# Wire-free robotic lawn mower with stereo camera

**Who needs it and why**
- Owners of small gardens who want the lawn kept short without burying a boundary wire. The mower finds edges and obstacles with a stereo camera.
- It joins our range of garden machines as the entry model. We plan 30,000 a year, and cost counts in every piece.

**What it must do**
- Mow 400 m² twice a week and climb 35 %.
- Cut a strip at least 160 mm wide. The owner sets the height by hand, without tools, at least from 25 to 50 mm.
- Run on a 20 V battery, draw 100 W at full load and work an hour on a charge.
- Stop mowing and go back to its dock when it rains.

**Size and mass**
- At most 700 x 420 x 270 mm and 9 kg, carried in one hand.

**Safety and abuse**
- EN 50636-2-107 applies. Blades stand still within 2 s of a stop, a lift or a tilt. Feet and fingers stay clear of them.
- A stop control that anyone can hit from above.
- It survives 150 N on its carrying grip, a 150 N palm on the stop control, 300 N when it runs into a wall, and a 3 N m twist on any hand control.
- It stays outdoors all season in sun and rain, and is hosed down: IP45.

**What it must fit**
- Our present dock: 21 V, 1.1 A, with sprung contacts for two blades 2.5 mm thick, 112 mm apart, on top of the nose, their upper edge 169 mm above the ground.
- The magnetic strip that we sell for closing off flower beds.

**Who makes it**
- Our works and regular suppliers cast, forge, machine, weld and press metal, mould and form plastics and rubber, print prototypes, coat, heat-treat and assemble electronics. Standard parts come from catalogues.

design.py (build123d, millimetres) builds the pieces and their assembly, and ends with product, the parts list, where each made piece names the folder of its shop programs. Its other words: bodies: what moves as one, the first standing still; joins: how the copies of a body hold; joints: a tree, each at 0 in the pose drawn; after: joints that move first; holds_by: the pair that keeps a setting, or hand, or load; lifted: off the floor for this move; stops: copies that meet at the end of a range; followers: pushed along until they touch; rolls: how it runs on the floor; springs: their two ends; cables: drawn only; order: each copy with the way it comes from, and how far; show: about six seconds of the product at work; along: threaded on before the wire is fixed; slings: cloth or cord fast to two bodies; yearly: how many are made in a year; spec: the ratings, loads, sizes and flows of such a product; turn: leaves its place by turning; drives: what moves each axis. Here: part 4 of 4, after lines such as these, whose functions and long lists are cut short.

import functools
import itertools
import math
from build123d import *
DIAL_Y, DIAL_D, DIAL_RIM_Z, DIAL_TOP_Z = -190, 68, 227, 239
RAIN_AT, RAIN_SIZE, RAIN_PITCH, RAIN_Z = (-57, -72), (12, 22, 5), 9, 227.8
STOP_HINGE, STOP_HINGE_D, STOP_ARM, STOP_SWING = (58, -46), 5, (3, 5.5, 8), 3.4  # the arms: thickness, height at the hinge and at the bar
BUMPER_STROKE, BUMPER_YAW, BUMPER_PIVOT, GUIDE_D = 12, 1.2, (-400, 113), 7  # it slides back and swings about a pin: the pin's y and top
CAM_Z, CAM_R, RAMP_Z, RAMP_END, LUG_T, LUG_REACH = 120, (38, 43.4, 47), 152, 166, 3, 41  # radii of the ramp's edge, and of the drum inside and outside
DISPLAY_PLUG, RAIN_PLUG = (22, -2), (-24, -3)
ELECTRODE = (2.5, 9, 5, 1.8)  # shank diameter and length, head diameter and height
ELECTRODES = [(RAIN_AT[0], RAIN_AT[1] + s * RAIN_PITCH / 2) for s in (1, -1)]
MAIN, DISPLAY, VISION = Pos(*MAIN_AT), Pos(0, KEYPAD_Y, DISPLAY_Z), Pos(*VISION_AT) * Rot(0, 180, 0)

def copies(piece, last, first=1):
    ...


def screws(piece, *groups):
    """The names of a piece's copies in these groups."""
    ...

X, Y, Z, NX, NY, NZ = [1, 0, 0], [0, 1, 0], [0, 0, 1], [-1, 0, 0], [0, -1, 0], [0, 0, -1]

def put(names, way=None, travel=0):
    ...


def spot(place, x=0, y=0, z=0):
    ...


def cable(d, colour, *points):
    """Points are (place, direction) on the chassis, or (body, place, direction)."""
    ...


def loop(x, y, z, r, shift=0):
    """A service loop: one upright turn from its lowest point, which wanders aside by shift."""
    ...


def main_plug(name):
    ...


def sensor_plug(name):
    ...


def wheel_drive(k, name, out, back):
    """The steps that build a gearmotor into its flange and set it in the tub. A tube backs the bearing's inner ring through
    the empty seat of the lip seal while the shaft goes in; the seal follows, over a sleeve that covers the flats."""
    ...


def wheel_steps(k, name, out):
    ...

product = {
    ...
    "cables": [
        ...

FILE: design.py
        cable(4, "grey", (spot(DISPLAY, *DISPLAY_PLUG), NZ), ((10, -62, 165), NZ), *loop(-14, -25, 132, 26, -8), ((-24, 30, 130), [0, 1, -0.4]), main_plug("display")),
        *(cable(1.2, "white", ((x, y, RAIN_Z - ELECTRODE[1]), NZ), ((-41, y + 4, 202), X), (spot(DISPLAY, RAIN_PLUG[0], RAIN_PLUG[1] + s), Z)) for (x, y), s in zip(ELECTRODES, (1, -1))),
        cable(3.5, "grey", sensor_plug("lift"), ((10, -316, 133), X), ((70, -280, 120), [0.3, 1, 0]), ((79, -240, 123), Y), ((79, 25, 123), Y), main_plug("lift")),
        cable(3.5, "grey", sensor_plug("strip"), ((-42, -282, 123), [-1, 0.6, 0]), ((-78, -240, 123), Y), ((-79, 25, 123), Y), main_plug("strip")),
        *(cable(3.5, "grey", sensor_plug(name), ((s * 58, -298, 118), [s, 1, 0]), ((s * 80, -255, 118), [s * 0.3, 1, 0]), ((s * 84, -205, 123), Y), ((s * 84, 35, 123), Y), main_plug(name)) for s, name in ((1, "left bumper"), (-1, "right bumper"))),
        *(cable(3.5, "grey", sensor_plug(name), ((s * 40, -20, 190), NY), ((s * 40, -52, 160), NZ), *loop(s * 42, -22, 132, 22, s * 8), ((s * 54, 35, 130), [0, 1, -0.4]), main_plug(name))
          for s, name in ((1, "left stop"), (-1, "right stop"))),
    ],
    "order": [
        put("Tub-1"),
        # cutting unit
        put("Boot-1", Z, 50), put("Guide tower-1", Z, 40), put(screws("Mount screw", "tower"), Z, 80), put("Motor cup-1", Z, 145),
        put("Motor O-ring-1", Z, 140), put(["Blade motor-1", "Blade motor shaft-1"], Z, 155), put("Blade guard-1", NZ, 40), put(screws("Motor screw", "cup"), NZ, 45),
        {**put("Height cam-1", Z, 80), "turn": {"at": [0, DIAL_Y, CAM_Z], "axis": Z, "angle": 180}},
        put("Hub-3", NZ, 40), put("Hub washer-3", NZ, 30), put(screws("Hub screw", "disc shaft"), NZ, 30),
        {"group": "disc", "steps": [put("Blade disc-1"), put(copies("Blade insert", 3), Z, 12), put(copies("Blade", 3), NZ, 10), put(copies("Blade screw", 3), NZ, 12)]},
        put("@disc", NZ, 30), put(screws("Hub screw", "disc"), NZ, 30),
        # wheel drives and caster
        *wheel_drive(1, "left", X, NX), *wheel_drive(2, "right", NX, X),
        {"group": "roller", "steps": [put("Caster wheel-1"), put("Wheel bush-1", X, 10), put("Wheel bush-2", NX, 10)]},
        {"group": "fork", "steps": [put("Caster fork-1"), put("Caster stem-1", Z, 20), put("Lift magnet-1", Z, 10), put("@roller", NZ, 50), put("Caster axle-1", X, 45), put("Axle clip-1", Z, 15)]},
        {"group": "caster", "steps": [put("Caster housing-1"), put("Stem bush-1", NZ, 15), put("Stem bush-2", Z, 15), put("@fork", NZ, 45), put("Stem clip-1", NX, 15)]},
        put("@caster", NZ, 40), put(screws("Mount screw", "caster"), NZ, 20),
        # boards and seal
        put(["Hall board-1", *copies("Bumper board", 2), "Strip board-1"], Z, 30), put(screws("Small screw", "tub sensors"), Z, 30), put("Main board-1", Z, 50), put(screws("Small screw", "main"), Z, 50), put("Lid seal-1", Z, 90),
        # the upper half, built on the lid
        {"group": "nose", "steps": [put("Shell-1"), put(copies("Charging fin", 2), NZ, 40), put(copies("Solder tag", 2), NZ, 15), put(screws("Small screw", "fin"), NZ, 20)]},
        {"group": "camera", "steps": [put("Bezel-1"), put(copies("Lens O-ring", 2), NY, 10), put("Window-1", NY, 10), put(copies("Lens ring", 2), NY, 10), put("Stereo camera-1", Y, 25), put(screws("Small screw", "camera"), Y, 20)]},
        {"group": "stop", "steps": [put("Stop bar-1"), put(copies("Magnet", 2), NZ, 10)]},
        {"group": "vision", "steps": [put("Vision board-1"), put("Vision processor-1", NZ, 10), put("Gap pad-1", NZ, 10)]},
        {"group": "upper half", "steps": [
            put("Lid-1"), put(["Grommet-1", "Vent-1", "Keypad-1", *copies("Rain electrode", 2)], Z, 20), put("Dial O-ring-1", NZ, 90),
            put(["Display board-1", *copies("Hall board", 3, 2)], NZ, 100), put(screws("Small screw", "display", "stop sensors"), NZ, 100),
            put("@vision", NZ, 80), put(copies("Spacer", 4), NZ, 80), put("Heat spreader-1", NZ, 80), put(screws("Spreader screw", "vision"), NZ, 90),
            put("@nose", Z, 180), put("Camera gasket-1", NY, 30), put("@camera", NY, 40), put(screws("Small screw", "bezel"), NY, 30),
            put(["Left arch-1", "Right arch-1"], Z, 90), put(copies("Stop spring", 2), Z, 20), put("@stop", Z, 25), put("Side panel-1", Z, 110), put(screws("Panel screw", "panel"), NZ, 90),
            put("Top cover-1", Z, 70), put(screws("Cover screw", "cover"), NZ, 100),
            put("Dial-1", Z, 40), put("Detent spring-1", NZ, 100), put("Detent ball-1", NZ, 100), put("Cam driver-1", NZ, 100), put("Dial screw-1", NZ, 100)]},
        put("@upper half", Z, 150), put(screws("Case screw", "lid", "wing"), NZ, 90),
        # bumper, guard, wheels and battery
        {"group": "bumper", "steps": [put("Bumper-1"), put(copies("Bumper magnet", 2), Z, 15), put(copies("Bumper spring", 2), Z, 20)]},
        put("@bumper", NZ, 120), put(copies("Bumper washer", 4), NZ, 60), put(screws("Mount screw", "bumper"), NZ, 70),
        {"put": ["Tail cover-1"], "path": [[0, 0, 20], [0, 130, 0]]}, put("Rear guard-1", NZ, 70), put(screws("Case screw", "guard"), NZ, 70),
        *wheel_steps(1, "left", X), *wheel_steps(2, "right", NX),
        put("Battery pad-1", NZ, 40), put("Battery-1", NZ, 40), put("Hatch gasket-1", NZ, 15), put("Hatch-1", NZ, 15), put(screws("Mount screw", "hatch"), NZ, 25),
    ],
    "show": [
        {"move": {"dial": -120}, "seconds": 1},
        {"move": {"dial": 80, "disc": 720}, "seconds": 1},
        {"move": {"roll": 600, "disc": 4320}, "seconds": 2.5, "steady": True},
        {"move": {"bumper.slide": BUMPER_STROKE, "roll": 620, "disc": 4680}, "seconds": 0.3},
        {"move": {"bumper.slide": 0, "roll": 400, "caster.turn": 180, "disc": 6120}, "seconds": 1.2},
        {"move": {"stop bar": -STOP_SWING, "disc": 6300}, "seconds": 0.4},
    ],
    # Loads: the mower swung by its handle, a palm on the stop bar, a wall at full speed, a hand on the dial at its stop.
    "spec": {"size": [605, 370, 235], "grams": 7800, "volts": 20, "watts": 100, "ip": 45, "run_hours": 1,
             "loads": [{"on": "Side panel-1", "newtons": 150, "way": Z, "at": [0, 83, 228]}, {"on": "Stop bar-1", "newtons": 150, "way": NZ},
                       {"on": "Bumper-1", "newtons": 300, "way": Y, "at": [0, -428, 75]}, {"joint": "dial", "newton_metres": 3}]},
}
